Subject: Tender for six-rotor crop-spraying drones

Our provincial plant protection service lends sprayers to village cooperatives whose terraces are too small for tractors. We plan to tender for 200 electric six-rotor spraying drones a year and invite your design.

Each must carry 11 litres, hover for 8.4 minutes (0.14 h) with a full tank, and spray the tank out within 7 minutes. Flying with its nozzles 1.5 m above the crop, it should cover a strip at least 3.5 m wide. The filling hole must be at least 65 mm across and reachable with all covers on.

Our depots already own the batteries: two per aircraft, each six-cell, 22.2 V, 16 Ah, 190 x 76 x 63 mm and 1.95 kg, with a two-pole anti-spark plug of 10 mm pins. Crews must change both in two minutes without tools.

Between fields it travels in a load space 1.0 m square and 0.75 m high. Loose pieces may lie beside it if none is longer than 1.2 m. Two people lift it out, so keep it under 18 kg with batteries and an empty tank. It lands on paths and stubble: leave 80 mm clear beneath everything except its feet.

It works in dust and drifting pesticide at up to 35 °C, and is rinsed by hand each evening. Depot staff have hand tools and no soldering iron, yet must be able to replace a damaged arm or motor.

Bids are ranked on price. We aim at 4,000 euros each without batteries. We know you as a small light-metal workshop that assembles by hand. You cannot work carbon fibre, and 200 a year will not repay expensive moulds, so please offer something that you can build and supply spares for yourselves.

Regards,
Equipment purchasing, Plant Protection Service

# The design

**1. What six rotors must lift**

I set a budget of 14 kg with packs and an empty tank. A carbon frame is excluded, and in aluminium I expect about 16 kg, so I size for 27 kg with 11 kg of liquid.

- Hover: 27 x 9.81 / 6 = 44 N per rotor.
- The chosen motor and propeller give about 53 N at the motor's rating and 89 N at most. Full thrust is therefore about twice the weight.
- An arm's worst moment at its fold is 89 N x 0.427 m = 38 N m.

**2. Propeller size, caught between battery and ground**

The depots' two packs in series hold 44.4 V x 16 Ah = 710 Wh. Hover should take about 4 kW, so 8.4 minutes uses 560 Wh, or 79 %.

- 20 inch propellers need about a tenth more power. Then 8.4 minutes would use 87 % of the packs, a deeper discharge that shortens their life.
- 24 inch propellers need arms 50 mm longer to keep the gap between tips. Folded down, those arms would reach the ground.
- 22 inch propellers leave 60 mm between tips. Each motor takes 4,000 / 6 = 667 W against its rated 840 W.

**3. Arms that fold down and lock without flight load**

Folded upwards, the arms would stand almost 1 m high, and the load space allows 0.75 m. They fold down instead, on pivots 501.5 mm above the ground.

This also puts the load in the right place. Lift presses a toe, inboard of the pivot, onto the floor of a milled root block. With 38 N m on a lever of 14 to 20 mm, the floor takes 1.9 to 2.7 kN. The sprung lock pin only holds the arm up on the ground. A 6 degree ramp on the toe lets the pin take up play.

Four arms fold through 90 degrees. The two side arms stop at 79, short of the spray bar and skids, and fold only after the booms are out.

The arm is a 7075 tube, 30 x 0.8 mm. At its cross bolt the stress is 89 N x 397 mm / 520 mm³ = 68 MPa, and the bolt holes lie on the neutral axis.

**4. Two thin decks instead of one thick plate**

A single 6061 plate that takes 38 N m over a block's 42 mm width at 100 MPa must be 7.4 mm thick, or about 2.2 kg. Decks of 1.5 and 2 mm, held 42 mm apart by the root blocks, weigh about 1 kg before openings. They carry the moment as a pair of forces: 38 / 0.042 = 0.9 kN in each deck.

The space between them holds the distribution board and speed controllers. The controllers are screwed to the lower deck, which is their heat sink.

**5. Liquid under the centre, filler outside the cover**

The round tank hangs below the decks on the aircraft's axis, so trim changes little as it empties. A spout carries the filler out behind, where its bore clears the dome's lip by 34 mm.

The tank is rotomoulded HDPE with a nominal 3 mm wall; a blow mould would cost too much at 200 a year. Shrinkage scatters, so the lugs have radial slots 10 x 7 mm around 6.5 mm spacers, which gives 1.75 mm each way. The screws clamp the metal spacers and not the plastic.

**6. Spray width from two booms that pull out**

One boom of 2.4 m breaks the 1.2 m limit for loose pieces, and a folding one would strike the legs. Each side therefore gets its own 16 x 0.8 mm tube, held in two split clamps with wing nuts.

Nozzles sit 555 and 1,168 mm from the centre. Four 110 degree tips pass 1.9 l/min at 2 bar and 2.4 at 3. The bought 12 V diaphragm pump is rated 3 l/min at 3 bar.

**7. Legs that also carry the spray bar**

Four 25 x 0.8 mm legs splay 14 degrees to skids 562 mm apart. A cross tube ties the two sides together and carries the pump below and the booms above, at no cost in extra frame. Its height leaves 93 mm under the pump head and 99 mm under the nozzle tips.

Metal sleeves inside the beams and at the legs' pivots let bolts be tightened without crushing thin walls.

**8. Power, leads and covers**

- At 4 kW the packs give 90 A. A 200 A fuse links them, and two anti-spark plugs isolate them.
- Three phase leads run inside each arm and bend over a 10 mm radius at the pivot. Bullet plugs at both ends avoid soldering.
- Battery leads run beside their returns and cross once, to keep their field from the compass.
- The pump lead goes down a leg under ties. Suction hose is 12 x 8 mm and pressure hose 8 x 5 mm, in push-in fittings.
- The dome turns 4 degrees and lifts off three studs. Under it, two straps hold the packs.
- Each lock knob needs a 16 mm notch in a side panel, which would let spray in. A printed cover closes it from inside, 0.8 mm clear of the knob when pulled.
- Windows in the root blocks' cheeks would save about 43 g in all but let spray in, so the cheeks are solid.
- Rubber closes round the leads: a slotted seal on each root block, and in the lower deck's grommet a membrane, pierced for each lead. It must also be slit between the holes so that plugs pass; the model doesn't have the slits yet.

**Making 200 a year**

- Decks, cheeks, motor plates and tube clamps: laser-cut aluminium, with no tool to pay for. The tray is also bent.
- Root blocks, arm sockets, tees, hangers and boom clamps: milled 6061.
- Arms, legs, skids and booms: sawn 7075 tube, drilled where bolts cross.
- Pump saddles and nozzle clamps: milled nylon. Socket liners and knob covers: printed PA12.
- Propeller studs: turned steel, zinc-plated. Lead seals: cut from rubber sheet.
- Dome: vacuum-formed ASA. Only the dome and tank need moulds, both of cheap kinds.
- Bought: motors, propellers, speed controllers, flight electronics, pump, nozzles, fittings, hoses, plugs and fasteners.

**Building and repairing**

1. Fit locks and lead seals to the root blocks and screw the blocks to the lower deck.
2. Add board, speed controllers, beams and side panels with their knob covers, then close the upper deck. From outside, fill the half-round notches, 2.4 mm wide, beside the panels' tabs with silicone.
3. Build each arm with its motor and propeller studs, pin it in its block, and plug its leads in through the deck's window.
4. Hang the tank, then fit left legs, spray bar and right legs.
5. Clamp the booms, connect hoses, and fit electronics and packs.
6. Test without propellers, then pull both battery plugs. Fit propellers and dome last.

Both battery plugs come out before any repair. To change an arm, take off the dome (and, for the arm beside the fuse, the battery tray), then pull three plugs, one clip and the pivot pin. A motor comes off with its plate after four bolts, one cable tie and three connectors.

Two studs with lock nuts hold each propeller. The bell's thread runs through to just above a bearing, and a plain screw of 35 mm in place of 30 would go 3.6 mm into it. A shoulder stops each stud 1.5 mm above the bearing. Spare motors come with their studs in.

**Check against the brief**

- 11 litres: to be tested. The room up to the filler is only slightly more, so the first moulding must be filled and measured with its baffles in.
- 8.4 minutes of hover: to be tested; the energy sum allows it.
- Tank empty in 7 minutes: 11 / 1.9 = 5.8 minutes on the tips' rating; to be tested with the pump.
- 3.5 m strip: the fans reach beyond it from 1.5 m, to 2 x (1.168 + 1.5 x tan 55°) = 6.6 m; evenness under the rotors is to be tested.
- Filling hole: met, 76.6 mm inside the strainer against 65, covers on.
- Depot batteries: met; two fit the tray with 3 mm of padding at each end, and the deck's sockets take their plugs.
- Battery change: met for tools; two minutes to be tested.
- Load space: met, about 0.86 m square and 0.67 m high with the booms out, in 1.0 m square and 0.75 m.
- Loose pieces: met, 1.06 m for a boom with its nozzles, where 1.2 m is allowed.
- Under 18 kg: to be weighed. I expect 16 kg, which misses my own 14 kg budget. To meet that too, 2 kg must come out of the frame, part by part.
- 80 mm clearance: met, 93 mm.
- Repair without soldering: met; three bullet plugs free an arm's leads, and three connectors a motor's.
- 35 °C: to be tested. I estimate that the speed controllers warm by 35 to 60 K in a flight, so to 95 °C at worst. Their maker must give the limit; if it is lower, they need a larger heat sink.
- Spray, dust and rinsing: to be tested. Vents have membranes, the board's small sockets are sealed, covers and rubber close the knobs' notches and the lead holes, and silicone fills the notches beside the panels' tabs. Gaps of about 0.3 mm stay beside the root blocks, and of up to 1 mm between the leads in their seals, so no jet may be used. The speed controllers' warming must be measured with all covers and seals on.
- 4,000 euros: not costed. Laser-cut plate, stock tube, repeated clamps and cheap moulds serve it, but the parts list and the hours of work must be priced before we bid.

Trade-offs, of which I accept neither:

- A skid's tip yields at about 500 N, so a hard landing on one tip can bend it. The landing load is still to be worked out, and the skid's wall thickened or its tips shortened to bear it.
- A part-filled load can slosh, so steady flight with a part-filled tank is missed. That can upset the aircraft near its crew, so the tank must have baffles; they take some room from the 11 litres.

**Still open**

The model that follows doesn't have the tank baffles, and they hold up its release. To be worked out:

- a shape that the mould can form or that passes the tank's 84 mm mouth
- how the baffles are held and rinsed clean
- how much the tank must grow to keep 11 litres
- how well they calm a part-filled load, by trial
- the load of a hard landing on one skid tip, and the skid's wall or tip length that bears it

design.py (build123d, millimetres) builds the pieces and their assembly, and ends with product, the parts list, where each made piece names the folder of its shop programs. Part 1 of 4:

FILE: design.py
"""Six-rotor crop sprayer with an 11 litre tank. z is up, x runs along the boom, the nose points to -y."""
import functools
import math
from collections import defaultdict, namedtuple

from build123d import *


# ---- frame
LOWER_T, UPPER_T = 1.5, 2
FLOOR_Z, DECK_GAP = 487, 42
LOWER_Z, CEILING_Z = FLOOR_Z - LOWER_T, FLOOR_Z + DECK_GAP
DECK_Z = CEILING_Z + UPPER_T
ARM_ANGLES = range(0, 360, 60)
PANEL_ANGLES = range(30, 360, 60)
LOWER_APOTHEM, LOWER_CORNER, UPPER_R = 169, 186, 189
EDGE_BREAK, OPENING_GIRTH = 0.3, 50  # the beams' ends, the decks' rims and their openings of that girth or more are chamfered
PANEL_AT, PANEL_T, PANEL_L = 164, 2, 139
TAB_AT, TAB_W, TAB_PLAY, RELIEF_D = 35, 12, 0.2, 2.4
VENT_D, STAR_TIP, STAR_ROOT = 32, 19, 7.5
SCREEN_D, SCREEN_T = 40, 0.3  # keeps the spray out of a vent
NOTCH_AT, NOTCH_W = 64, 16  # room for the lock knobs
COVER_FROM, COVER_D, COVER_SKIN, COVER_RIM = 51, 4, 1.2, 4  # closes a notch from inside, clear of a knob that is pulled
HATCH_D, WINDOW_FROM, WINDOW_W = 150, 88, 48  # the board and the speed controllers come out by the hatch
WINDOW_LENGTHS = (28, 50, 50, 50, 50, 50)  # fingers reach the plugs of each arm; the first stops short of the fuse
LEAD_HOLE, LEAD_HOLE_D, GROMMET_D, GROMMET_BORE, GROMMET_RIM = (-138, -46), 20, 25, 15, 2
DECK_LEADS = ((0, -3, 4.4), (1.4, 2.5, 2.4), (-1.4, 2.5, 2.4), (-4.4, 0, 2))  # x, y and diameter of the leads that pierce the grommet's membrane
DOME_T, DOME_H, DOME_LIP_H = 1.5, 138, 14
DOME_FOOT_R, DOME_FLANGE_R, DOME_LIP_R, DOME_TOP_R, DOME_RING_W, DOME_RING_H = 174.5, 192.5, 197, 121, 10, 3.5
DOME_SIDE = [(131, 125), (143, 106), (154, 80), (166, 38)]  # inside radius and height of the flank
# The dome is a bayonet: turned 4 degrees by its lip, it lifts off three studs; a sprung ball keeps it turned home
DOME_STUD_ARMS, DOME_TURN, KEY_SLOT, KEY_EYE = (0, 120, 240), 4, 6, 10
STUD_NECK_D, STUD_NECK_L, STUD_HEAD_D, STUD_HEAD_H = KEY_SLOT - 0.4, DOME_T + 0.2, KEY_EYE - 0.6, 1.2
DETENT_R, DETENT_ANGLE, DETENT_HOLE, DETENT_SET, CLINCH_HOLE = 181.5, 90, 2.6, 0.2, 6.4
PLUNGER_D, PLUNGER_L, PLUNGER_BALL, PLUNGER_STROKE = 5, 12, 3, 0.9

# ---- arm root; a root block's origin is its pivot, with x pointing outward
PIVOT_R, PIVOT_Z, PIVOT_D, PIVOT_DROP = 203, 501.5, 6, 4.5
DIHEDRAL, FOLD, SIDE_FOLD, SIDE_ARMS = 6, 90, 79, (1, 4)  # the side arms stop short of the spray bar and the skids
BLOCK_W, FORK_W, BLOCK_BACK, BLOCK_WALL, BLOCK_NOSE = 42, 30.4, -51, 5, 10
FORK_LEAD, FORK_FLARE, BORE_LEAD = 2, 0.8, 0.4  # lead-ins for the tongue and the pin
BLOCK_BOTTOM, BLOCK_TOP = FLOOR_Z - PIVOT_Z, CEILING_Z - PIVOT_Z
CHEEK_Y = (BLOCK_W + FORK_W) / 4
TOP_SCREWS, BOTTOM_SCREWS, BLOCK_DOWELS = ([(x, side * CHEEK_Y) for x in row for side in (1, -1)] for row in ((-46, -35), (-37.5, -24), (-47,)))
DOWEL_D, DOWEL_L = 3, 6
DOME_STUD = (-20, CHEEK_Y)
TOE_R, TOE_DROP, TOE_TOP = 22, 9.5, 8
TOE_SLOT = 14  # the toe is a fork, and swings past the leads
RAMP, RAMP_END, LOCK_WEAR = 6, -10, 2  # the lock pin wedges the toe on the block's floor, and follows its ramp as that wears
LOCK_X, LOCK_D, LOCK_L, LOCK_TRAVEL, LOCK_PLAY = -17, 6, 56, 7.5, 0.1
LOCK_Z = TOE_TOP + LOCK_D / 2 / math.cos(math.radians(RAMP))
KNOB_D, KNOB_L, KNOB_SEAT_D = 10, 6.5, 5
LOCK_FLAT, LOCK_FLAT_L, GUIDE_D, GUIDE_L = 2.1, 8, 4, 35  # a shoulder screw seats on the pin's flat and guides the spring
SPRING_D, SPRING_WIRE, SPRING_FREE = 5.4, 0.5, 38
SPRING_L = LOCK_X - LOCK_FLAT - (BLOCK_BACK + BLOCK_WALL)
LEAD_WAY_D, LEAD_WAY_Z, LINER_WALL, LINER_FROM = 13, -2.5, 1, 4.5
LEAD_SEAL_W, LEAD_SEAL_T = 18, 1
LEAD_D, LEAD_BEND = 3.3, 10  # the phase leads fold over a saddle on the pivot pin
FLOOR_WINDOW = (-35, 0, 18, 22)  # middle and size; the lower deck closes it
PIN_HEAD_D, PIN_HEAD_H, PIN_GROOVE_D, PIN_GROOVE_W, PIN_TAIL = 9, 2, 5, 0.8, 1.6
BUSH_D, BUSH_L, BUSH_FLANGE_D, BUSH_FLANGE_T = 8, 6, 12, 1
BRAKE_D, BRAKE_T = 18, 1.5  # two rubber washers, squeezed 0.3 in the fork, hold an unlocked or folded arm where it is put

# ---- arm; its origin lies on the tube's axis over the pivot
TUBE_WALL, SKID_WALL = 0.8, 1.5
ARM_D, ARM_FROM, ARM_TO = 30, 19, 465
TONGUE_W, TONGUE_TOP, SLEEVE_D, SLEEVE_FROM, SLEEVE_TO, SOCKET_BORE = 28, 15, 34, 17, 50, 20
SOCKET_SEAT_D = ARM_D + 0.1
LUG_W, LUG_DROP, SLIT, SAW_D, SAW_END = 14, 24, 1, 40, (36, -34)
CROSS_BOLT_X, PINCH_SCREW = 30, (43, -20)
ARM_SLEEVE_D = 5  # keeps the cross bolt from crushing the tube
MOTOR_X, CLAMP_AT, CLAMP_T, CLAMP_GAP = 427, 36, 6, 1
CLAMP_WEB = 3  # from a clamp's bore to its back, and to the axes of its screws
MOTOR_PLATE_L, MOTOR_PLATE_W, MOTOR_PLATE_T = 90, 46, 2
MOTOR_PLATE_Z = ARM_D / 2 + CLAMP_WEB
MOTOR_Z = MOTOR_PLATE_Z + MOTOR_PLATE_T
MOTOR_SCREWS = [(x, y) for x in (11.3, -11.3) for y in (11.3, -11.3)]  # the motor's foot: four M4 on a 32 circle
LEAD_SLOT, LEAD_SLOT_W = (-22, 17), 13  # open to the edge, so that the motor comes off with its connectors
END_BUSH_L, END_BUSH_BORE, END_BUSH_RIM = 9, 24, 1
LOOP_X, LOOP_Z, LOOP_R, LOOP_D = 463, -12, 13.5, 13
CONNECTOR_X, CONNECTOR_L, CONNECTOR_D = 437, 30, 7
CONNECTORS = [(k * CONNECTOR_D / 2, -(ARM_D + CONNECTOR_D) / 2 - abs(k) * CONNECTOR_D * math.sin(math.radians(60))) for k in (-1, 0, 1)]  # y and z of the bundle of three

# ---- rotor; its origin is the motor's foot
MOTOR_D, MOTOR_H, MOTOR_SHAFT, STATOR_D, STATOR_H, STATOR_Z, SLOTS, POLES = 72, 36.5, 8, 62, 18, 9.5, 24, 28
MOTOR_BEARING_D, MOTOR_BEARING_W, MOTOR_BEARINGS_Z, MOTOR_TUBE_D = 19, 6, (1.5, 21.5), 24  # 698 ZZ
ADAPTER_D, ADAPTER_H, CAP_D, CAP_H, HUB_D, HUB_T, PROP_SCREW_AT = 31, 14, 27, 4, 29, 4.4, 8
BELL_THREAD = 8  # runs through the bell's hub, right over the upper bearing
PROP_ANGLES = (102, 80, 78, 108, 108, 82)  # each blade against its arm
PARKED = (102, 94, 104, 102, 94, 104)  # the same for folding: neighbouring blades then pass one above the other
BLADE_ROOT, BLADE_TIP, BLADE_EDGE, BLADE_CAMBER = 9.5, 279.5, 0.8, 0.055
CHORD, SWELL = (0, 0.1, 0.25, 0.45, 0.7, 1), (0, 0.68, 0.98, 0.95, 0.6, 0)  # the aerofoil: its share of the thickness along the chord
# evenly from root to tip: leading and trailing edge in plan, their heights, the thickness
BLADE = [(10.5, -10.5, 0, 0, 3.8), (13, -11, 1, -1, 3.8), (19, -17, 5, -4, 3.8), (25.5, -24.5, 8.5, -6, 3.8),
         (28, -28, 9, -7, 3.8), (29.5, -28.5, 9, -6.8, 3.7), (29.5, -27.5, 8.5, -6, 3.5), (29, -25.5, 7.8, -4.4, 3.3),
         (28, -23, 7, -3, 3.1), (26, -20.5, 6.4, -1.8, 2.9), (24, -18, 5.9, -0.8, 2.7), (22, -15.5, 5.5, 0, 2.5),
         (19, -13.5, 5.2, 0.8, 2.2), (15.5, -11.5, 4.9, 1.5, 2), (11, -9, 4.5, 2.2, 1.7), (3, -6, 4, 3, 1.2)]

# ---- landing gear; a leg's origin is its pivot
LEG_D, LEG_X, LEG_Y, SPLAY, SPLAY_TRIM = 25, 185, 118, 14, 2.5
LEG_ABOVE, LEG_CLAMP_UP, RAIL_DOWN, SKID_DOWN = 42, 32, 241, 396
SKID_D, FOAM_D, FOAM_L, SKID_TEE_D, SKID_TEE_TOP, PLUG_DEPTH = 16, 38, 210, 32, 17, 12
SKID_TEE_L, SKID_SEAT_D = 2 * LEG_Y - FOAM_L, SKID_D + 0.25
SKID_L = 3 * FOAM_L + 2 * SKID_TEE_L
LEG_Z = FOAM_D / 2 + SKID_DOWN * math.cos(math.radians(SPLAY))
RAIL_X = LEG_X + RAIL_DOWN * math.sin(math.radians(SPLAY))
BAR_Z = LEG_Z - RAIL_DOWN * math.cos(math.radians(SPLAY))
BEAM, BEAM_WALL, BEAM_CORNER, BEAM_L, BEAM_BOLT_X = 25, 1.2, 2, 406, 98
BEAM_Z, BEAM_SLEEVE_D = LOWER_Z - BEAM / 2, 6.5  # sleeves keep the bolts from crushing the beam
CHEEK_T, CHEEK_BOLTS, CHEEK_SLOT, CHEEK_HOLES = 1.5, (-32, 12), (-10, 64, 30, 12), ((-18, 21), (11, 24))
CHEEK_OUTLINE = [(-39, 82), (-39, 55), (-30, 39), (-36, 33), (-29, 6), (-11, -31), (25, -23), (20, 37), (14, 42), (19, 47), (19, 82)]
LEG_SLEEVE_D, LEG_BOLT, BUTTON_D, BUTTON_H = 8, 5, 21, 3.5
SPIGOT_D, SPIGOT_L, SPIGOT_BORE, SPIGOT_BOLT, SADDLE_H = LEG_D - 2 * TUBE_WALL - 0.3, 20, 19, 10, 16
RAIL_L, BAR_L = 2 * (LEG_Y - SADDLE_H), 2 * (RAIL_X - SADDLE_H)
TIES_DOWN = (60, 157)

# ---- tank; its origin lies on its axis at the end of the outlet neck
TANK_Z, TANK_R, TANK_WALL, TANK_H = 264, 172, 3, 193
BOWL_BOTTOM, BOWL_TOP, BAND_TOP, SHOULDER_R = 9, 92, 175, 115
Neck = namedtuple("Neck", "thread bore mouth cap")  # diameters; the mouth is cut in the tank
OUTLET, FILLER = Neck(60, 44, 50, 69), Neck(90, 78, 84, 99)
NECK_L, NECK_PITCH, NECK_RELIEF = 12, 3, 4.5
RECESS_W, RECESS_H, LAND_W, LAND_DROP = 2.5, 0.6, 1, 1.5  # a strainer's rim lies in the recess, and the narrow land seals at a hand's torque
SPOUT_Y, SPOUT_D, SPOUT_L, SPOUT_BOTTOM, SPOUT_TOP, SPOUT_FALL = 270, 108, 140, 140, 181, 5  # clear of the dome for an upright funnel
HANGER_X, LUG_BOTTOM, LUG_TOP, GROOVE_R, GROOVE_W, GROOVE_EDGE = 111, 156, 170, 146, 30, 6
LUG_SLOT_L, LUG_SLOT_W = 10, 7  # radial, to take up the scatter of the tank's shrinkage
HANGER_W, HANGER_CHEEK, HANGER_FLOOR, HANGER_RISE, HANGER_INSET = 16, 3, 8, 7, 6
SPACER_D, SPACER_FLANGE_D, SPACER_FLANGE_T, LARGE_WASHER_T, NUT_H = 6.5, 12, 1.2, 1, 3.2
SPACER_SHANK = LUG_TOP - LUG_BOTTOM + 0.2  # passes the lug, so that the screw clamps metal only
SPACER_L = LOWER_Z - BEAM - HANGER_FLOOR - NUT_H - (TANK_Z + LUG_BOTTOM)
TANK_CAP_H, TANK_CAP_FLOOR, TANK_CAP_FLUTES = 18, 7, 12
PORT_D, PORT_PITCH = 13.16, 1.337  # G1/4
GASKET_T, GASKET_SET = 2, 1.75

# ---- spray bar and booms
BOOM_D, BOOM_FROM, BOOM_TO, BOOM_PULL = 16, 129, 1179, 560
BOOM_PLATE_FROM, BOOM_PLATE_TO, BOOM_PLATE_W, BOOM_PLATE_T = 120, 211, 40, 3
BAR_CLAMPS_X, BOOM_CLAMPS_X = (125, 192), (135, 203)
BOOM_CLAMP_W, BOOM_CLAMP_L, BOOM_CLAMP_H, BOOM_STUD_Y = 12, 33, 10.5, 12
BOOM_PLATE_Z = LEG_D / 2 + CLAMP_WEB
BOOM_UP = BOOM_PLATE_Z + BOOM_PLATE_T + BOOM_CLAMP_H
NOZZLES_X = (555, 1168)
COLLAR_D, COLLAR_W, COLLAR_SEAT, COLLAR_EAR, COLLAR_EAR_T, COLLAR_SCREW_Y = 32, 21, 17, 29, 14, -22
KEY_W, KEY_Z, NOZZLE_SCREW_Z, ACCESS_D = 12, -14.5, -10.5, 8  # a groove in the clamp keys the nozzle's flats along the boom; its screw goes in through the top
PIPE_Z, PIPE_L, PORT_END, BRANCH_Z, BRANCH_SLOPE, NOZZLE_END = -27, 43, 60, -42, 30, -88
HOSE_D, HOSE_BORE, SUCTION_D, SUCTION_BORE = 8, 5, 12, 8
PUMP_X, PUMP_DROP, PUMP_FOOT, PUMP_D, PUMP_L, PUMP_HEAD_L = -33, 50, 27, 42, 84, 52
PUMP_FEET_X, PUMP_PORT, PUMP_CRANK_X, ECCENTRIC = (-66, -12), (37, -3), 15, 1.5
PUMP_SADDLE_W, PUMP_SADDLE_L = 18, 36
SWITCH_SCREWS, SWITCH_SEAT = ((9, 13), (-9, -9)), 12
HEAD_BOSSES, HEAD_BOSS_END, HEAD_SEAMS = [(y, z) for y in (24, -24) for z in (26, -18)], 46, (4, 20)
PUMP_OUT_Y, PUMP_IN_Y, TEE_Y, TEE_L = -48, 52, -82, 54
ELBOW_DROP, ELBOW_REACH = 17.5, 30

# ---- electrics under the covers
BOARD_D, BOARD_T, SHIELD_T, BOARD_LIFT, BOARD_SCREW_R, BOARD_SCREW_TURN = 132, 1.6, 0.5, 4.5, 59, 20
BOARD_Z = FLOOR_Z + BOARD_LIFT
XT60_R, XT60_PITCH, XT60_PIN, XT60_H = 54, 7.2, 4.3, 10
MAIN_LEAD_R, MAIN_LEAD_D, MAIN_LEAD_HOLE, MAIN_ACROSS, MAIN_ANGLES = 24, 6.5, 5, (-13, 4), (30, -30)
ESC_R, ESC_L, ESC_W, ESC_H, ESC_SCREW_AT = 92, 66, 38, 18, 22  # on thermal paste: the lower deck, the root blocks and the beams are their heat sink
BULLET_D, BULLET_L, BULLET_PIN, BULLET_PIN_L, BULLET_PITCH, BULLET_Z = 5.5, 12, 4, 8, 8, 10  # each plug passes the liners on its lead
PLUG_R, PLUG_L, PLUG_W, PLUG_PITCH, PLUG_SCREW_AT, SOCKET_H, SOCKET_DROP, FLANGE_T = 146, 42, 20, 20, 26, 12, 18, 2.5
PLUS_POLE, MINUS_POLE = PLUG_PITCH / 2, -PLUG_PITCH / 2  # alike in both sockets: the fuse links the two inner poles, and the outer ones feed the board
FUSE_X, FUSE_L, FUSE_W, FUSE_SCREW_AT, FUSE_DROP = 135, 62, 22, 36, 13
TRAY_L, TRAY_W, TRAY_T, TRAY_LIP, TRAY_CORNER, TRAY_LIFT, TRAY_POSTS = 196, 168, 1.5, 16, 4, 15, [(x, y) for x in (80, -80) for y in (70, -70)]
TRAY_TOP = DECK_Z + TRAY_LIFT + TRAY_T
PACK_L, PACK_W, PACK_H, PACK_Y, STRAP_X, STRAP_W, STRAP_T = 190, 76, 63, 44, 45, 20, 1.5
PACK_PAD, PACK_PAD_L, LIP_PAD_W, LIP_PAD_T = 4, 150, 12, (TRAY_L - PACK_L) / 2
MAST_X, MAST_D, MAST_L, MAST_FOOT, MAST_SCREW_AT, MAST_HOLE = -68, 8, 98, 6, 8, 7  # at the far end from the battery leads; two screws set the compass's heading
CONTROLLER_Y, MODULE_Y, RADIO_Y, PAD_T = -120, 110, 146, 3

X, Y, Z = Vector(1, 0, 0), Vector(0, 1, 0), Vector(0, 0, 1)
UP = (Align.CENTER, Align.CENTER, Align.MIN)
PITCH = {3: 0.5, 4: 0.7, 5: 0.8}
CLEAR = {3: 3.2, 4: 4.2, 5: 5.2}
WASHER_T, THIN_WASHER_T, SLEEVE_LEAD = 0.8, 0.5, 0.3


def polar(r, angle, across=0):
    """x and y of the point r along that direction and across to its left."""
    c, s = math.cos(math.radians(angle)), math.sin(math.radians(angle))
    return r * c - across * s, r * s + across * c


def facing(at, z, x=None):
    return Location(Plane(origin=at, z_dir=z, x_dir=x))


# ---------------------------------------------------------------- holes, shared with the drilling jigs
Hole = namedtuple("Hole", "at along d depth tap tap_depth ream", defaults=(0, 0, 0))


def tapped(at, along, size, deep, through=False):
    core = round(size - PITCH[size], 1)
    return Hole(at, along, core, deep + (1.5 if through else 3 * PITCH[size]), size, deep + through * 1.5)


def dowel_seat(at, along, depth):
    return Hole(at, along, DOWEL_D - 0.2, depth, ream=DOWEL_D - 0.02)


def rod(d, length, at=(0, 0, 0), along=Z, mode=Mode.ADD):
    with Locations(facing(at, along)):
        Cylinder(d / 2, length, align=UP, mode=mode)


def bore(d, length, at=(0, 0, 0), along=Z):
    rod(d, length, at, along, Mode.SUBTRACT)


def drill(holes):
    for hole in holes:
        bore(hole.ream or hole.d, hole.depth, hole.at, hole.along)
        if hole.tap:
            bore(hole.tap, hole.tap_depth, hole.at, hole.along)


def outline(points):
    with BuildSketch() as sketch:
        Polygon(*points, align=None)
    return sketch.sketch


def turned(profile):
    """A body of revolution about z through (radius, z)."""
    with BuildPart() as part:
        revolve(Plane.XZ * outline(profile), Axis.Z)
    return part.part


def ring(d, inside, length):
    with BuildPart() as part:
        rod(d, length)
        bore(inside, length)
    return part.part


def led_sleeve(d, inside, length):
    """A sleeve with a lead-in at its upper end."""
    return turned([(inside / 2, 0), (d / 2, 0), (d / 2, length - SLEEVE_LEAD), (d / 2 - SLEEVE_LEAD, length), (inside / 2, length)])


def tube(d, length, holes=(), wall=TUBE_WALL):
    with BuildPart() as part:
        rod(d, length)
        bore(d - 2 * wall, length)
        drill(holes)
    return part.part


def cross_hole(d, z, size, along=X):
    """A hole right across a tube or spigot of diameter d that stands along z."""
    return Hole(Z * z - along * d / 2, along, size, d + 1)


def at_root(angle, x, y):
    return polar(PIVOT_R + x, angle, y)


# ---------------------------------------------------------------- frame
UPPER_SCREWS, LOWER_SCREWS, DECK_DOWELS = ([at_root(a, x, y) for a in ARM_ANGLES for x, y in places] for places in (TOP_SCREWS, BOTTOM_SCREWS, BLOCK_DOWELS))
DOWEL_HOLES = [Hole((x, y, LOWER_T), -Z, DOWEL_D + 0.1, LOWER_T + 1) for x, y in DECK_DOWELS]
ESC_SCREWS = [polar(ESC_R, a, s * ESC_SCREW_AT) for a in ARM_ANGLES for s in (1, -1)]
BOARD_SCREWS = [polar(BOARD_SCREW_R, a + BOARD_SCREW_TURN) for a in ARM_ANGLES]
BEAM_BOLTS = [(x * BEAM_BOLT_X, y * LEG_Y) for y in (-1, 1) for x in (-1, 1)]
DOME_STUDS = [at_root(a, *DOME_STUD) for a in DOME_STUD_ARMS]
KEY_R, KEY_ANGLES = math.hypot(*DOME_STUDS[0]), [math.degrees(math.atan2(y, x)) for x, y in DOME_STUDS]
KEY_EYES = [polar(KEY_R, a + DOME_TURN) for a in KEY_ANGLES]
DETENTS = [polar(DETENT_R, DETENT_ANGLE + a) for a in DOME_STUD_ARMS]
PANEL_UNITS = [*[(Rot(0, 0, a) * Pos(PLUG_R, 0), PLUG_W, PLUG_L, PLUG_SCREW_AT) for a in MAIN_ANGLES], (Pos(FUSE_X, 0), FUSE_W, FUSE_L, FUSE_SCREW_AT)]


def tab_slots():
    with BuildSketch() as slots:
        with PolarLocations(PANEL_AT, 6, PANEL_ANGLES[0]):
            with Locations((0, TAB_AT), (0, -TAB_AT)):
                SlotCenterToCenter(TAB_W, PANEL_T + TAB_PLAY, rotation=90)
    return slots.sketch


def break_edges(deck):
    """The rim and the openings that hands and leads meet, on both faces."""
    chamfer([edge for face in deck.faces().filter_by(Plane.XY) for wire in face.wires() if wire.length > OPENING_GIRTH for edge in wire.edges()], EDGE_BREAK)


def lower_deck_blank():
    with BuildPart() as deck:
        with BuildSketch() as plan:
            RegularPolygon(LOWER_APOTHEM, 6, major_radius=False)
            RegularPolygon(LOWER_CORNER, 6, major_radius=False, rotation=30, mode=Mode.INTERSECT)
            fillet(plan.vertices(), 6)
            add(tab_slots(), mode=Mode.SUBTRACT)
            for places, d in ((LOWER_SCREWS + ESC_SCREWS + BOARD_SCREWS, CLEAR[3]), (BEAM_BOLTS, CLEAR[4]), ([LEAD_HOLE], LEAD_HOLE_D)):
                with Locations(*places):
                    Circle(d / 2, mode=Mode.SUBTRACT)
        extrude(amount=LOWER_T)
    return deck.part


def make_lower_deck():
    with BuildPart() as deck:
        add(lower_deck_blank())
        drill(DOWEL_HOLES)
        break_edges(deck)
    return deck.part


def upper_deck_blank():
    with BuildPart() as deck:
        with BuildSketch():
            Circle(UPPER_R)
            Circle(HATCH_D / 2, mode=Mode.SUBTRACT)
            add(tab_slots(), mode=Mode.SUBTRACT)
            for angle, length in zip(ARM_ANGLES, WINDOW_LENGTHS):
                with Locations(Rot(0, 0, angle) * Pos(WINDOW_FROM + length / 2, 0)):
                    RectangleRounded(length, WINDOW_W, 8, mode=Mode.SUBTRACT)
            for places, d in ((UPPER_SCREWS + DOME_STUDS + TRAY_POSTS, CLEAR[3]), (DETENTS[:1], CLINCH_HOLE)):
                with Locations(*places):
                    Circle(d / 2, mode=Mode.SUBTRACT)
            for place, width, length, screw_at in PANEL_UNITS:  # two battery sockets and the fuse holder
                with Locations(place):
                    RectangleRounded(width + 0.4, length + 0.4, 2.2, mode=Mode.SUBTRACT)
                    with GridLocations(0, 2 * screw_at, 1, 2):
                        Circle(CLEAR[3] / 2, mode=Mode.SUBTRACT)
        extrude(amount=UPPER_T)
    return deck.part


def make_upper_deck():
    with BuildPart() as deck:
        add(upper_deck_blank())
        break_edges(deck)
    return deck.part


KNOB_UP = PIVOT_Z + LOCK_Z - FLOOR_Z - DECK_GAP / 2  # from a side panel's middle


def make_side_panel():
    with BuildSketch() as vent:
        Circle(VENT_D / 2)
        Polygon(*[polar(STAR_ROOT if k % 2 else STAR_TIP, 90 + 36 * k) for k in range(10)], align=None, mode=Mode.SUBTRACT)
        fillet(vent.vertices(), 1.2)
    with BuildPart() as panel:
        with BuildSketch():
            Rectangle(PANEL_L, DECK_GAP)
            with Locations((TAB_AT, 0), (-TAB_AT, 0)):
                Rectangle(TAB_W, DECK_GAP + 2 * LOWER_T)
                with GridLocations(TAB_W + RELIEF_D, DECK_GAP, 2, 2):
                    Circle(RELIEF_D / 2, mode=Mode.SUBTRACT)
            with Locations(*[(s * (NOTCH_AT + 10), KNOB_UP) for s in (1, -1)]):
                SlotCenterToCenter(20, NOTCH_W, mode=Mode.SUBTRACT)
            add(vent.sketch, mode=Mode.SUBTRACT)
        extrude(amount=PANEL_T)
    return panel.part


def make_knob_cover():
    """Its rim lies on the panel's inner face, its slanted open end along the root block's cheek."""
    end = PANEL_L / 2
    with BuildPart() as cover:
        extrude(Plane.XZ * outline([(COVER_FROM, -COVER_D), (end - COVER_D * math.tan(math.radians(30)), -COVER_D), (end, 0), (COVER_FROM, 0)]), amount=NOTCH_W / 2 + COVER_RIM, both=True)
        with Locations((COVER_FROM + COVER_RIM, 0, 0)):
            Box(PANEL_L, NOTCH_W, 2 * (COVER_D - COVER_SKIN), align=(Align.MIN, Align.CENTER, Align.CENTER), mode=Mode.SUBTRACT)
    return cover.part


def make_vent_screen():
    with BuildPart() as screen:
        rod(SCREEN_D, SCREEN_T)
    return screen.part


def dome_face():
    """The dome's inside, from the axis out to the lip: radius against height."""
    top, ring_top = DOME_H - DOME_T - DOME_RING_H, DOME_H - DOME_T
    inner, lip = DOME_TOP_R - DOME_RING_W, DOME_LIP_H - DOME_T
    with BuildLine() as line:
        crown = FilletPolyline((0, top), (inner - 3, top), (inner, ring_top), (DOME_TOP_R, ring_top), (DOME_TOP_R + 3, top), radius=2.4)
        rim = FilletPolyline((DOME_FOOT_R - 2, 10), (DOME_FOOT_R, 0), (DOME_FLANGE_R, 0), (DOME_FLANGE_R + 2, lip), (DOME_LIP_R + 8, lip), radius=3.2)
        Spline(crown @ 1, *DOME_SIDE, rim @ 0, tangents=(crown % 1, rim % 0))
    return line.wires()[0]


def make_dome():
    inside = dome_face()
    with BuildPart() as dome:
        with BuildSketch(Plane.XZ):
            make_face(inside.offset_2d(DOME_T, side=Side.LEFT, closed=True).edges())
        revolve(axis=Axis.Z)
        Cylinder(DOME_LIP_R, 3 * DOME_H, mode=Mode.INTERSECT)
        with BuildSketch():
            for angle in KEY_ANGLES:
                SlotArc(CenterArc((0, 0), KEY_R, angle, DOME_TURN, mode=Mode.PRIVATE), KEY_SLOT)
            for places, d in ((KEY_EYES, KEY_EYE), (DETENTS, DETENT_HOLE)):
                with Locations(*places):
                    Circle(d / 2)
        extrude(amount=2 * DOME_T, both=True, mode=Mode.SUBTRACT)
    return dome.part


def make_dome_stud():
    neck, head, top = STUD_NECK_D / 2, STUD_HEAD_D / 2, STUD_NECK_L + STUD_HEAD_H
    return turned([(CLEAR[3] / 2, 0), (neck, 0), (neck, STUD_NECK_L), (head - 0.4, STUD_NECK_L), (head, STUD_NECK_L + 0.4), (head, top), (CLEAR[3] / 2, top)])


# ---------------------------------------------------------------- arm root
BLOCK_HOLES = [
    *[tapped((x, y, z), way, 3, 7.5) for z, way, places in ((BLOCK_TOP, -Z, [*TOP_SCREWS, DOME_STUD]), (BLOCK_BOTTOM, Z, BOTTOM_SCREWS)) for x, y in places],
    *[dowel_seat((x, y, BLOCK_BOTTOM), Z, DOWEL_L - LOWER_T) for x, y in BLOCK_DOWELS],
    Hole((BLOCK_BACK, 0, LOCK_Z), X, GUIDE_D + 0.3, BLOCK_WALL + 1),
    Hole((BLOCK_BACK, 0, LEAD_WAY_Z), X, LEAD_WAY_D, BLOCK_WALL + 1),
]


def stop_x(fold):
    """Where the floor ends whose edge stops an arm that is folded so far."""
    return -TOE_DROP * math.tan(math.radians((fold - DIHEDRAL) / 2))


def root_block(fold):
    with BuildPart() as block:
        with BuildSketch(Plane.XZ) as side:
            Polygon((BLOCK_BACK, BLOCK_BOTTOM), (4, BLOCK_BOTTOM), (BLOCK_NOSE, -7), (BLOCK_NOSE, 7), (1, 22), (-11, BLOCK_TOP), (BLOCK_BACK, BLOCK_TOP), align=None)
            fillet([v for v in side.vertices() if v.X > BLOCK_BACK + 1], 5)
            Circle(PIVOT_D / 2, mode=Mode.SUBTRACT)
            with Locations((LOCK_X + (LOCK_WEAR - LOCK_TRAVEL) / 2, LOCK_Z - LOCK_PLAY / 2)):
                SlotCenterToCenter(LOCK_TRAVEL + LOCK_WEAR, LOCK_D + LOCK_PLAY, mode=Mode.SUBTRACT)
        extrude(amount=BLOCK_W / 2, both=True)
        with BuildSketch():
            with Locations(FLOOR_WINDOW[:2]):
                RectangleRounded(*FLOOR_WINDOW[2:], 5.5)
        extrude(amount=BLOCK_BOTTOM, mode=Mode.SUBTRACT)
        with BuildSketch(Plane.XY.offset(-TOE_DROP)):
            with Locations((BLOCK_BACK + BLOCK_WALL, 0)):
                RectangleRounded(80, FORK_W, 5.5, align=(Align.MIN, Align.CENTER))
            Polygon(*[(x, side * (FORK_W / 2 + flare)) for side in (-1, 1) for x, flare in ((BLOCK_NOSE, FORK_FLARE), (BLOCK_NOSE - FORK_LEAD, 0))[::side]], align=None)
        extrude(amount=DECK_GAP, mode=Mode.SUBTRACT)
        with Locations((stop_x(fold), 0, 0)):
            Box(40, FORK_W, DECK_GAP, align=(Align.MIN, Align.CENTER, Align.CENTER), mode=Mode.SUBTRACT)
        for side in (1, -1):
            with Locations(facing(Y * side * BLOCK_W / 2, Y * -side)):
                Cone(PIVOT_D / 2 + BORE_LEAD, PIVOT_D / 2 - BORE_LEAD, 2 * BORE_LEAD, align=UP, mode=Mode.SUBTRACT)
        drill(BLOCK_HOLES)
    return block.part


def make_root_block():
    return root_block(FOLD)


def make_side_root_block():
    return root_block(SIDE_FOLD)


SOCKET_HOLES = [
    Hole((CROSS_BOLT_X, SLEEVE_D / 2, 0), -Y, ARM_SLEEVE_D + 0.1, SLEEVE_D + 1),
    Hole((PINCH_SCREW[0], LUG_W / 2, PINCH_SCREW[1]), -Y, CLEAR[3], LUG_W / 2),
    tapped((PINCH_SCREW[0], -LUG_W / 2, PINCH_SCREW[1]), Y, 3, LUG_W / 2 - 0.5, through=True),
]


def make_arm_socket():
    with BuildSketch() as toe:  # drawn level, about the pivot
        ramp = [(x, TOE_TOP + (x - LOCK_X) * math.tan(math.radians(RAMP))) for x in (RAMP_END, -30)]
        Polygon((0, -TOE_DROP), (0, 21), (-3.5, 21), *ramp, (-30, -TOE_DROP), align=None)
        fillet([v for v in toe.vertices() if abs(v.X - RAMP_END) < 0.1], 5.5)
        Circle(TOE_R, mode=Mode.INTERSECT)
    with BuildPart() as socket:
        with BuildSketch(Plane.XZ):
            with Locations(Pos(0, -PIVOT_DROP) * Rot(0, 0, -DIHEDRAL)):
                add(toe.sketch)
            with Locations((0, -PIVOT_DROP)):
                Circle(TOE_DROP)
            with Locations((0, -PIVOT_DROP - TOE_DROP)):
                Rectangle(SLEEVE_FROM, PIVOT_DROP + TOE_DROP + TONGUE_TOP, align=(Align.MIN, Align.MIN))
            with Locations((0, TONGUE_TOP)):
                Rectangle(TOE_R, TOE_R, align=(Align.CENTER, Align.MIN), mode=Mode.SUBTRACT)
        extrude(amount=TONGUE_W / 2, both=True)
        with BuildSketch(Plane.YZ.offset(SLEEVE_FROM)) as sleeve:
            Circle(SLEEVE_D / 2)
            Rectangle(LUG_W, LUG_DROP, align=(Align.CENTER, Align.MAX))
            fillet([v for v in sleeve.vertices() if abs(abs(v.X) - LUG_W / 2) < 0.1 and v.Y > 1 - LUG_DROP], 4.2)
        extrude(amount=SLEEVE_TO - SLEEVE_FROM)
        bore(SOCKET_SEAT_D, SLEEVE_TO, (ARM_FROM, 0, 0), X)
        bore(SOCKET_BORE, 100, (-50, 0, 0), X)
        Box(2 * TOE_R, TOE_SLOT, LUG_DROP, align=(Align.MAX, Align.CENTER, Align.MAX), mode=Mode.SUBTRACT)
        with Locations(facing((SLEEVE_TO, 0, 0), -X)):
            Cone(ARM_D / 2 + 0.5, ARM_D / 2 - 0.5, 1, align=UP, mode=Mode.SUBTRACT)
        bore(BUSH_D, 40, (0, -20, -PIVOT_DROP), Y)
        with BuildSketch(Plane.XZ):
            with Locations((SAW_END[0] + 20, SAW_END[1])):
                SlotCenterToCenter(40, SAW_D)
        extrude(amount=SLIT / 2, both=True, mode=Mode.SUBTRACT)
        drill(SOCKET_HOLES)
    return socket.part


PIN_R, PIN_GRIP = PIVOT_D / 2 - 0.02, BLOCK_W + 0.3
PIN_END = PIN_GRIP + PIN_GROOVE_W + PIN_TAIL


def make_pivot_pin():
    return turned([(0, -PIN_HEAD_H), (PIN_HEAD_D / 2 - 0.5, -PIN_HEAD_H), (PIN_HEAD_D / 2, 0.5 - PIN_HEAD_H), (PIN_HEAD_D / 2, 0), (PIN_R, 0), (PIN_R, PIN_GRIP),
                   (PIN_GROOVE_D / 2, PIN_GRIP), (PIN_GROOVE_D / 2, PIN_GRIP + PIN_GROOVE_W), (PIN_R, PIN_GRIP + PIN_GROOVE_W), (PIN_R, PIN_END - 0.5), (PIN_R - 0.5, PIN_END), (0, PIN_END)])


LOCK_HOLES = [tapped((-LOCK_FLAT, 0, LOCK_L / 2), X, 3, LOCK_FLAT + LOCK_D / 2, through=True)]


def make_lock_pin():
    r, seat = LOCK_D / 2, KNOB_SEAT_D / 2
    half = [(0, 0), (seat - 0.4, 0), (seat, 0.4), (seat, KNOB_L), (r, KNOB_L)]
    with BuildPart() as pin:
        add(turned([*half, *[(x, LOCK_L - z) for x, z in reversed(half)]]))
        with Locations((-LOCK_FLAT, 0, LOCK_L / 2)):
            Box(LOCK_D, LOCK_D, LOCK_FLAT_L, align=(Align.MAX, Align.CENTER, Align.CENTER), mode=Mode.SUBTRACT)
        drill(LOCK_HOLES)
    return pin.part


KNOB_BORE = KNOB_SEAT_D - 0.03


def make_lock_knob():
    with BuildPart() as knob:
        rod(KNOB_D, KNOB_L)
        chamfer(knob.edges().filter_by(GeomType.CIRCLE).sort_by(Axis.Z)[-1], 1)
        bore(KNOB_BORE, KNOB_L)
    return knob.part


def make_lock_spring():
    return ring(SPRING_D, SPRING_D - 2 * SPRING_WIRE, SPRING_L)


def make_socket_liner():
    """Lines the socket's bore; its saddle covers the pivot pin."""
    r = LEAD_BEND - LEAD_D / 2 - 0.05
    with BuildPart() as liner:
        with BuildSketch(Plane.XZ):
            with Locations((0, -PIVOT_DROP)):
                Circle(r)
                Polygon((0, -r), (ARM_FROM, -r), polar(r, 60), align=None)
                Circle(PIVOT_D / 2 + 0.25, mode=Mode.SUBTRACT)
        extrude(amount=TOE_SLOT / 2 - 0.5, both=True)
        with Locations(facing((LINER_FROM, 0, 0), X)):
            add(ring(SOCKET_BORE + 1, SOCKET_BORE - 2.4 * LINER_WALL, ARM_FROM + 1 - LINER_FROM))
        rod(SOCKET_BORE - 0.3, 2 * ARM_FROM, (-r - 1, 0, 0), X, Mode.INTERSECT)
    return liner.part


# ---------------------------------------------------------------- arm and motor mount
ARM_HOLES = [cross_hole(ARM_D, CROSS_BOLT_X - ARM_FROM, ARM_SLEEVE_D + 0.3), Hole((0, ARM_D / 2, MOTOR_X - CLAMP_AT - ARM_FROM), -Y, DOWEL_D + 0.1, 3)]


def make_arm_tube():
    return tube(ARM_D, ARM_TO - ARM_FROM, ARM_HOLES)


def make_arm_sleeve():
    return led_sleeve(ARM_SLEEVE_D, CLEAR[3], SLEEVE_D)


END_BUSH_D = ARM_D - 2 * TUBE_WALL - 0.3


def make_end_bush():
    r, inner = END_BUSH_D / 2, END_BUSH_BORE / 2
    return turned([(inner, 0), (ARM_D / 2, 0), (ARM_D / 2, END_BUSH_RIM), (r, END_BUSH_RIM), (r, END_BUSH_L - 0.5), (r - 0.5, END_BUSH_L), (inner, END_BUSH_L)])


def clamp_holes(d):
    return [Hole((s * (d / 2 + CLAMP_WEB), d / 2 + CLAMP_WEB, CLAMP_T / 2), -Y, CLEAR[3], d / 2 + CLAMP_WEB + 1) for s in (1, -1)]


def clamp_half(d):
    """Half of a tube clamp: the tube lies along z, the clamp's back faces +y."""
    with BuildPart() as half:
        with BuildSketch():
            with Locations((0, CLAMP_GAP / 2)):
                Rectangle(d + 4 * CLAMP_WEB, d / 2 + CLAMP_WEB - CLAMP_GAP / 2, align=(Align.CENTER, Align.MIN))
            Circle(d / 2, mode=Mode.SUBTRACT)
        extrude(amount=CLAMP_T)
        drill(clamp_holes(d))
    return half.part


def make_motor_clamp():
    return clamp_half(ARM_D)


SEAT_DOWEL = dowel_seat((0, MOTOR_PLATE_Z, CLAMP_T / 2), -Y, CLAMP_WEB + 1)


def make_motor_seat():
    """The upper half of the inner clamp: its dowel enters the tube and keeps the motor upright"""
    with BuildPart() as seat:
        add(clamp_half(ARM_D))
        drill([SEAT_DOWEL])
    return seat.part


def make_tube_clamp():
    return clamp_half(LEG_D)


MOUNT_BOLTS = [(x, y) for x in (CLAMP_AT, -CLAMP_AT) for y in (MOTOR_PLATE_Z, -MOTOR_PLATE_Z)]


def make_motor_plate():
    with BuildPart() as plate:
        with BuildSketch():
            RectangleRounded(MOTOR_PLATE_L, MOTOR_PLATE_W, 5)
            Circle(7, mode=Mode.SUBTRACT)
            for places, size in ((MOUNT_BOLTS, 3), (MOTOR_SCREWS, 4)):
                with Locations(*places):
                    Circle(CLEAR[size] / 2, mode=Mode.SUBTRACT)
            with Locations((LEAD_SLOT[0], LEAD_SLOT[1] - LEAD_D)):
                RectangleRounded(LEAD_SLOT_W, MOTOR_PLATE_W, 2, align=(Align.CENTER, Align.MIN), mode=Mode.SUBTRACT)
        extrude(amount=MOTOR_PLATE_T)
    return plate.part


def hose(path, d, inside):
    with BuildPart() as part:
        with BuildSketch(Plane(path @ 0, z_dir=path % 0)):
            Circle(d / 2)
            Circle(inside / 2, mode=Mode.SUBTRACT)
        sweep(path=path)
    return part.part


def make_lead_sleeve():
    with BuildLine(Plane.XZ) as path:
        Line((-14, LOOP_R), (0, LOOP_R))
        CenterArc((0, 0), LOOP_R, 90, -180)
    return hose(path.wires()[0], LOOP_D, LOOP_D - 2)


def make_phase_connector():
    """One pole: a bullet plug in its socket, in heat-shrink sleeves."""
    r, half = CONNECTOR_D / 2, CONNECTOR_L / 2
    return turned([(0, -half), (r - 1, -half), (r, 3 - half), (r, 3), (r - 0.4, 3.4), (r - 0.4, half - 3), (r - 1, half), (0, half)])


def cable_tie(circles, head):
    """A tie of 3.6 by 1 round circles (x, y, diameter), with its head at that place."""
    with BuildSketch() as bundle:
        with BuildLine():
            for x, y, d in circles:
                CenterArc((x, y), d / 2 + 0.02, 0, 360)
        make_hull()
    with BuildPart() as tie:
        with BuildSketch():
            add(offset(bundle.sketch, 1, mode=Mode.PRIVATE))
            with Locations(head):
                RectangleRounded(4.5, 5, 1)
            add(bundle.sketch, mode=Mode.SUBTRACT)
        extrude(amount=1.8, both=True)
    return tie.part


def make_connector_tie():
    return cable_tie([(0, 0, ARM_D), *[(y, z, CONNECTOR_D) for y, z in CONNECTORS[::2]]], (ARM_D / 2 + 2, 4))


def make_leg_tie():
    return cable_tie([(0, 0, LEG_D), (-LEG_D / 2 - 2.3, 0, 4.4)], (LEG_D / 2 + 2, 0))


# ---------------------------------------------------------------- motor and propeller (bought), and the hub between them
def make_motor_base():
    r, tube_r, seat, top = MOTOR_D / 2, MOTOR_TUBE_D / 2, MOTOR_BEARING_D / 2, STATOR_Z + STATOR_H
    low, high = MOTOR_BEARINGS_Z[0] + MOTOR_BEARING_W, MOTOR_BEARINGS_Z[1]
    with BuildPart() as base:
        add(turned([(seat, 0), (27, 0), (r, 3.5), (r, 8.5), (r - 2, 8.5), (r - 2, 5), (21, 3), (21, 7), (tube_r, 7), (tube_r, top), (seat, top), (seat, high), (8, high), (8, low), (seat, low)]))
        with PolarLocations(28, 8, 7.5):
            Cylinder(5.5, 14, mode=Mode.SUBTRACT)  # cooling holes; the leads leave by one
        for x, y in MOTOR_SCREWS:
            bore(4, 7, (x, y, 0))
    return base.part


def stator_teeth():
    with BuildSketch() as teeth:
        with PolarLocations(STATOR_D / 2 - 7, SLOTS):
            Rectangle(13, 2.6)
    return teeth.sketch


def make_motor_stator():
    with BuildPart() as core:
        with BuildSketch(Plane.XY.offset(STATOR_Z)):
            Circle(STATOR_D / 2)
            Circle(STATOR_D / 2 - 1.2, mode=Mode.SUBTRACT)
            with PolarLocations(STATOR_D / 2, SLOTS, 180 / SLOTS):
                Rectangle(4, 1.6, mode=Mode.SUBTRACT)
            add(stator_teeth())
            Circle(18.5)
            Circle(MOTOR_TUBE_D / 2, mode=Mode.SUBTRACT)
        extrude(amount=STATOR_H)
    return core.part


def make_motor_windings():
    with BuildPart() as coils:
        with BuildSketch(Plane.XY.offset(STATOR_Z - 2.5)):
            Circle(STATOR_D / 2 - 1.6)
            Circle(19, mode=Mode.SUBTRACT)
            with PolarLocations(STATOR_D / 2 - 4, SLOTS, 180 / SLOTS):
                Rectangle(13, 0.8, mode=Mode.SUBTRACT)
        extrude(amount=STATOR_H + 5)
        extrude(Pos(0, 0, STATOR_Z) * stator_teeth(), amount=STATOR_H, mode=Mode.SUBTRACT)
    return coils.part


def make_motor_bearing():
    inner, outer, w = MOTOR_SHAFT / 2 + 0.02, MOTOR_BEARING_D / 2, MOTOR_BEARING_W
    return turned([(inner, 0), (5.7, 0), (5.7, 0.5), (8, 0.5), (8, 0), (outer, 0), (outer, w), (8, w), (8, w - 0.5), (5.7, w - 0.5), (5.7, w), (inner, w)])


def make_motor_bell():
    r, seat, rim = MOTOR_D / 2, STATOR_Z + STATOR_H + 0.05, MOTOR_H - 7
    with BuildPart() as bell:
        add(turned([(r - 2, 9), (r, 9), (r, rim), (r - 1, rim), (r - 2.5, MOTOR_H), (MOTOR_SHAFT / 2, MOTOR_H), (MOTOR_SHAFT / 2, seat), (5.5, seat), (5.5, seat + 1),
                    (13, seat + 1), (13, MOTOR_H - 2), (r - 5, MOTOR_H - 2), (r - 4, rim), (r - 2, rim - 1)]))
        with PolarLocations(r - 3, 12):
            with Locations((0, 0, rim + 0.5)):
                Box(10, 14, 4.4, align=UP, mode=Mode.SUBTRACT)  # outlets of the bell's fan
        for side in (1, -1):
            bore(4, 11, (side * PROP_SCREW_AT, 0, MOTOR_H), -Z)
    return bell.part


def make_motor_magnets():
    with BuildPart() as magnets:
        with BuildSketch(Plane.XY.offset(STATOR_Z - 0.5)):
            Circle(MOTOR_D / 2 - 2)
            Circle(STATOR_D / 2 + 0.5, mode=Mode.SUBTRACT)
            with PolarLocations(STATOR_D / 2 + 1, POLES):
                Rectangle(3, 1.4, mode=Mode.SUBTRACT)
        extrude(amount=STATOR_H + 1)
    return magnets.part


def make_motor_shaft():
    r, top = MOTOR_SHAFT / 2, MOTOR_H + 4
    return turned([(0, 0.3), (5.5, 0.3), (5.5, MOTOR_BEARINGS_Z[0] - 0.05), (r, MOTOR_BEARINGS_Z[0] - 0.05), (r, top - 0.5), (r - 0.5, top), (0, top)])


PROP_SCREWS = [(side * PROP_SCREW_AT, 0) for side in (1, -1)]
PROP_STUD_SET, PROP_STUD_L, PROP_SHOULDER_D, PROP_SHOULDER_H = 7.5, 29, 5.5, 2  # the shoulder keeps the stud's tip inside the bell's hub, clear of the bearing
ADAPTER_HOLES = [hole for x, y in PROP_SCREWS for hole in (Hole((x, y, ADAPTER_H), -Z, CLEAR[4], ADAPTER_H + 1), Hole((x, y, 0), Z, PROP_SHOULDER_D + 0.3, PROP_SHOULDER_H + 0.3))]
ADAPTER_SPIGOT_D, ADAPTER_SPIGOT_H, ADAPTER_PILOT_D, ADAPTER_PILOT_H = MOTOR_SHAFT - 0.08, HUB_T - 0.6, MOTOR_SHAFT + 0.05, 6


def make_prop_stud():
    """Its origin lies on the shoulder's seat; the groove below clears the end of the thread."""
    r, core, shoulder = 2, 1.55, PROP_SHOULDER_D / 2
    return turned([(0, -PROP_STUD_SET), (r - 0.3, -PROP_STUD_SET), (r, 0.3 - PROP_STUD_SET), (r, -1), (core, -1), (core, 0), (shoulder, 0), (shoulder, PROP_SHOULDER_H),
                   (r, PROP_SHOULDER_H), (r, PROP_STUD_L - 0.5), (r - 0.5, PROP_STUD_L), (0, PROP_STUD_L)])


def make_prop_adapter():
    r, spigot, top = ADAPTER_D / 2, ADAPTER_SPIGOT_D / 2, ADAPTER_H + ADAPTER_SPIGOT_H
    with BuildPart() as adapter:
        add(turned([(0, 0), (r, 0), (r, ADAPTER_H - 1), (r - 1, ADAPTER_H), (spigot, ADAPTER_H), (spigot, top - 0.5), (spigot - 0.5, top), (0, top)]))
        bore(ADAPTER_PILOT_D, ADAPTER_PILOT_H)
        drill(ADAPTER_HOLES)
    return adapter.part


CAP_EDGE = 1  # leaves a flat for the lock nuts


def make_prop_cap():
    with BuildPart() as cap:
        rod(CAP_D, CAP_H)
        chamfer(cap.edges().sort_by(Axis.Z)[-1], CAP_EDGE)
        for x, y in PROP_SCREWS:
            bore(CLEAR[4], CAP_H, (x, y, 0))
    return cap.part

def blade_line(k, hand, side):
    """Points of section k from the leading to the trailing edge: its back (side 1), its face (-1) or its camber line (0)."""
    lead, trail, high, low, thick = BLADE[k]
    x = BLADE_ROOT + k * (BLADE_TIP - BLADE_ROOT) / (len(BLADE) - 1)
    arch = BLADE_CAMBER * (lead - trail) * min(k / 3, 1)
    return [Vector(x, hand * (lead + u * (trail - lead)), high + u * (low - high) + 4 * arch * u * (1 - u) + side * (BLADE_EDGE + f * (thick - BLADE_EDGE)) / 2) for u, f in zip(CHORD, SWELL)]


def blade_curve(points):
    return Edge.make_spline(points, parameters=list(CHORD))


def propeller(hand):
    """22 x 7.5 inch, carbon and epoxy; hand 1 turns anticlockwise from above."""
    sections, lines = [], [[blade_line(k, hand, side) for side in (1, -1)] for k in range(len(BLADE))]
    shank = [[(a + b) / 2 for a, b in zip(*pair)] for pair in zip(*lines[:2])]  # runs straight out of the hub, below the face that the cap clamps
    for back, face in (lines[0], shank, *lines[1:]):
        sections.append(Wire([blade_curve(back), Edge.make_line(back[-1], face[-1]), blade_curve(face), Edge.make_line(face[0], back[0])]))
    with BuildPart() as prop:
        with PolarLocations(0, 2):
            add(Solid.make_loft(sections))
        Cylinder(HUB_D / 2, HUB_T)
        for (x, y), d in (((0, 0), MOTOR_SHAFT), *[(at, CLEAR[4]) for at in PROP_SCREWS]):
            bore(d, 2 * HUB_T, (x, y, -HUB_T))
    return prop.part


def make_propeller_ccw():
    return propeller(1)


def make_propeller_cw():
    return propeller(-1)


# ---------------------------------------------------------------- landing gear
SLEEVE_HOLES = [  # a sleeve enters by the near wall and stops on the far one
    *[Hole((s * BEAM_BOLT_X, 0, BEAM / 2), -Z, BEAM_SLEEVE_D + 0.1, BEAM / 2) for s in (1, -1)],
    *[Hole((s * x, BEAM / 2, 0), -Y, BEAM_SLEEVE_D + 0.1, BEAM / 2) for s in (1, -1) for x in (HANGER_X, *[LEG_X + at for at in CHEEK_BOLTS])],
]
BEAM_HOLES = [*SLEEVE_HOLES, *[hole._replace(d=CLEAR[4], depth=BEAM + 1) for hole in SLEEVE_HOLES]]
BEAM_SLEEVE_L = BEAM - BEAM_WALL


def make_cross_beam():
    with BuildPart() as beam:
        with BuildSketch(Plane.YZ):
            RectangleRounded(BEAM, BEAM, BEAM_CORNER)
            RectangleRounded(BEAM - 2 * BEAM_WALL, BEAM - 2 * BEAM_WALL, BEAM_CORNER - BEAM_WALL, mode=Mode.SUBTRACT)
        extrude(amount=BEAM_L / 2, both=True)
        chamfer(beam.faces().filter_by(Plane.YZ).edges(), EDGE_BREAK)
        drill(BEAM_HOLES)
    return beam.part


def make_beam_sleeve():
    return led_sleeve(BEAM_SLEEVE_D, CLEAR[4], BEAM_SLEEVE_L)


def make_leg_cheek():
    """x points outboard, y up; the origin is the leg's pivot."""
    with BuildPart() as cheek:
        with BuildSketch() as plan:
            add(outline(CHEEK_OUTLINE))
            fillet(plan.vertices(), 2)
            Circle(CLEAR[LEG_BOLT] / 2, mode=Mode.SUBTRACT)
            with Locations(*[(x, BEAM_Z - LEG_Z) for x in CHEEK_BOLTS]):
                Circle(CLEAR[4] / 2, mode=Mode.SUBTRACT)
            with Locations(*CHEEK_HOLES):
                Circle(CLEAR[3] / 2, mode=Mode.SUBTRACT)
            with Locations(CHEEK_SLOT[:2]):
                SlotOverall(*CHEEK_SLOT[2:], mode=Mode.SUBTRACT)
            with Locations(Rot(0, 0, SPLAY) * Pos(0, LEG_CLAMP_UP)):
                SlotOverall(2 * LEG_CLAMP_UP * math.sin(math.radians(SPLAY_TRIM)) + LEG_BOLT + 0.04, CLEAR[LEG_BOLT], mode=Mode.SUBTRACT)
        extrude(amount=CHEEK_T)
    return cheek.part


LEG_BELOW = SKID_DOWN - SKID_TEE_TOP
LEG_L = LEG_BELOW + LEG_ABOVE
LEG_HOLES = [cross_hole(LEG_D, SPIGOT_BOLT, CLEAR[3], Y), *[cross_hole(LEG_D, LEG_BELOW + up, LEG_SLEEVE_D + 0.05, Y) for up in (0, LEG_CLAMP_UP)]]
RAIL_HOLES = [cross_hole(LEG_D, z, CLEAR[3]) for z in (SPIGOT_BOLT, RAIL_L - SPIGOT_BOLT)]
BAR_HOLES = [*[cross_hole(LEG_D, z, CLEAR[3]) for z in (SPIGOT_BOLT, BAR_L - SPIGOT_BOLT)], *[cross_hole(LEG_D, BAR_L / 2 + PUMP_X + x, BEAM_SLEEVE_D + 0.2) for x in PUMP_FEET_X]]
SKID_HOLES = [cross_hole(SKID_D, SKID_L / 2 + s * LEG_Y, CLEAR[3]) for s in (1, -1)]


def make_leg_tube():
    return tube(LEG_D, LEG_L, LEG_HOLES)


def make_rail():
    return tube(LEG_D, RAIL_L, RAIL_HOLES)


def make_cross_tube():
    return tube(LEG_D, BAR_L, BAR_HOLES)


def make_skid():
    return tube(SKID_D, SKID_L, SKID_HOLES, SKID_WALL)


def make_skid_foam():
    return ring(FOAM_D, SKID_D, FOAM_L)


def tube_plug(r):
    return turned([(0, 0), (r - 0.5, 0), *[(r + rib, z + dz) for z in (1, 4, 7) for rib, dz in ((0, 0), (0.3, 1.5), (0, 1.6))], (r, PLUG_DEPTH), (4.5, PLUG_DEPTH), (4.5, 9), (0, 9)])


def make_skid_plug():
    return tube_plug(SKID_D / 2 - SKID_WALL)


def make_boom_plug():
    return tube_plug(BOOM_D / 2 - TUBE_WALL)


def make_leg_sleeve():
    return led_sleeve(LEG_SLEEVE_D, LEG_BOLT + 0.1, LEG_D)


def make_pivot_washer():
    r = BUTTON_D / 2
    return turned([(CLEAR[LEG_BOLT] / 2, 0), (r, 0), (r, 1), (6, BUTTON_H), (CLEAR[LEG_BOLT] / 2, BUTTON_H)])


TUBE_SCREW_AT = LEG_D / 2 + CLAMP_WEB
SADDLE_HOLES = [*[tapped((s * TUBE_SCREW_AT, 0, CLAMP_GAP / 2), Z, 3, 11) for s in (1, -1)], cross_hole(SPIGOT_D, SADDLE_H + SPIGOT_BOLT, CLEAR[3], Y)]


def make_tee_saddle():
    """The tube that it grips lies along y; its spigot goes up into the branch."""
    with BuildPart() as saddle:
        with BuildSketch(Plane.XY.offset(CLAMP_GAP / 2)) as plan:
            Polygon(*[(x * sx, y * sy) for x, y, sx, sy in ((19.5, 4, 1, -1), (19.5, 4, 1, 1), (7, 13, 1, 1), (7, 13, -1, 1), (19.5, 4, -1, 1), (19.5, 4, -1, -1), (7, 13, -1, -1), (7, 13, 1, -1))], align=None)
            fillet(plan.vertices(), 4)
        extrude(amount=SADDLE_H - CLAMP_GAP / 2)
        rod(SPIGOT_D, SPIGOT_L, (0, 0, SADDLE_H))
        chamfer(saddle.edges().sort_by(Axis.Z)[-1], 0.5)
        bore(SPIGOT_BORE, SPIGOT_L, (0, 0, SADDLE_H))
        bore(LEG_D, 40, (0, -20, 0), Y)
        drill(SADDLE_HOLES)
    return saddle.part


SKID_TEE_HOLES = [cross_hole(SPIGOT_D, SKID_TEE_TOP + SPIGOT_BOLT, CLEAR[3], Y), Hole((SKID_TEE_D / 2, 0, 0), -X, CLEAR[3], SKID_TEE_D / 2), tapped((-SKID_TEE_D / 2, 0, 0), X, 3, SKID_TEE_D / 2 - 1.5, through=True)]


def make_skid_tee():
    with BuildPart() as tee:
        with BuildSketch(Plane.XZ):
            Circle(SKID_TEE_D / 2)
            Polygon(polar(SKID_TEE_D / 2, 10), (13, SKID_TEE_TOP), (-13, SKID_TEE_TOP), polar(SKID_TEE_D / 2, 170), align=None)
            Circle(SKID_SEAT_D / 2, mode=Mode.SUBTRACT)
        extrude(amount=SKID_TEE_L / 2, both=True)
        rod(SPIGOT_D, SPIGOT_L, (0, 0, SKID_TEE_TOP))
        chamfer(tee.edges().sort_by(Axis.Z)[-1], 0.5)
        bore(SPIGOT_BORE, 40, (0, 0, SKID_TEE_TOP - 6))
        drill(SKID_TEE_HOLES)
    return tee.part


# ---------------------------------------------------------------- tank
LUG_Y = LEG_Y - HANGER_INSET
LUG_R, LUG_ANGLE = math.hypot(HANGER_X, LUG_Y), math.degrees(math.atan2(LUG_Y, HANGER_X))
LUG_ANGLES = (LUG_ANGLE, 180 - LUG_ANGLE, 180 + LUG_ANGLE, -LUG_ANGLE)


def spout_body(wall):
    with BuildPart() as spout:
        with BuildSketch(Plane.XY.offset(SPOUT_TOP - wall)):
            with Locations((0, SPOUT_Y - SPOUT_L / 2)):
                SlotCenterToCenter(SPOUT_L, SPOUT_D - 2 * wall, rotation=90)
        extrude(amount=-SPOUT_TOP)
        split(bisect_by=Plane(Pos(0, SPOUT_Y, SPOUT_BOTTOM) * Rot(SPOUT_FALL, 0, 0)).offset(wall))
        ends = spout.faces().sort_by(Axis.Z)
        fillet(ends[0].edges() + ends[-1].edges(), 8 - wall)
    return spout.part
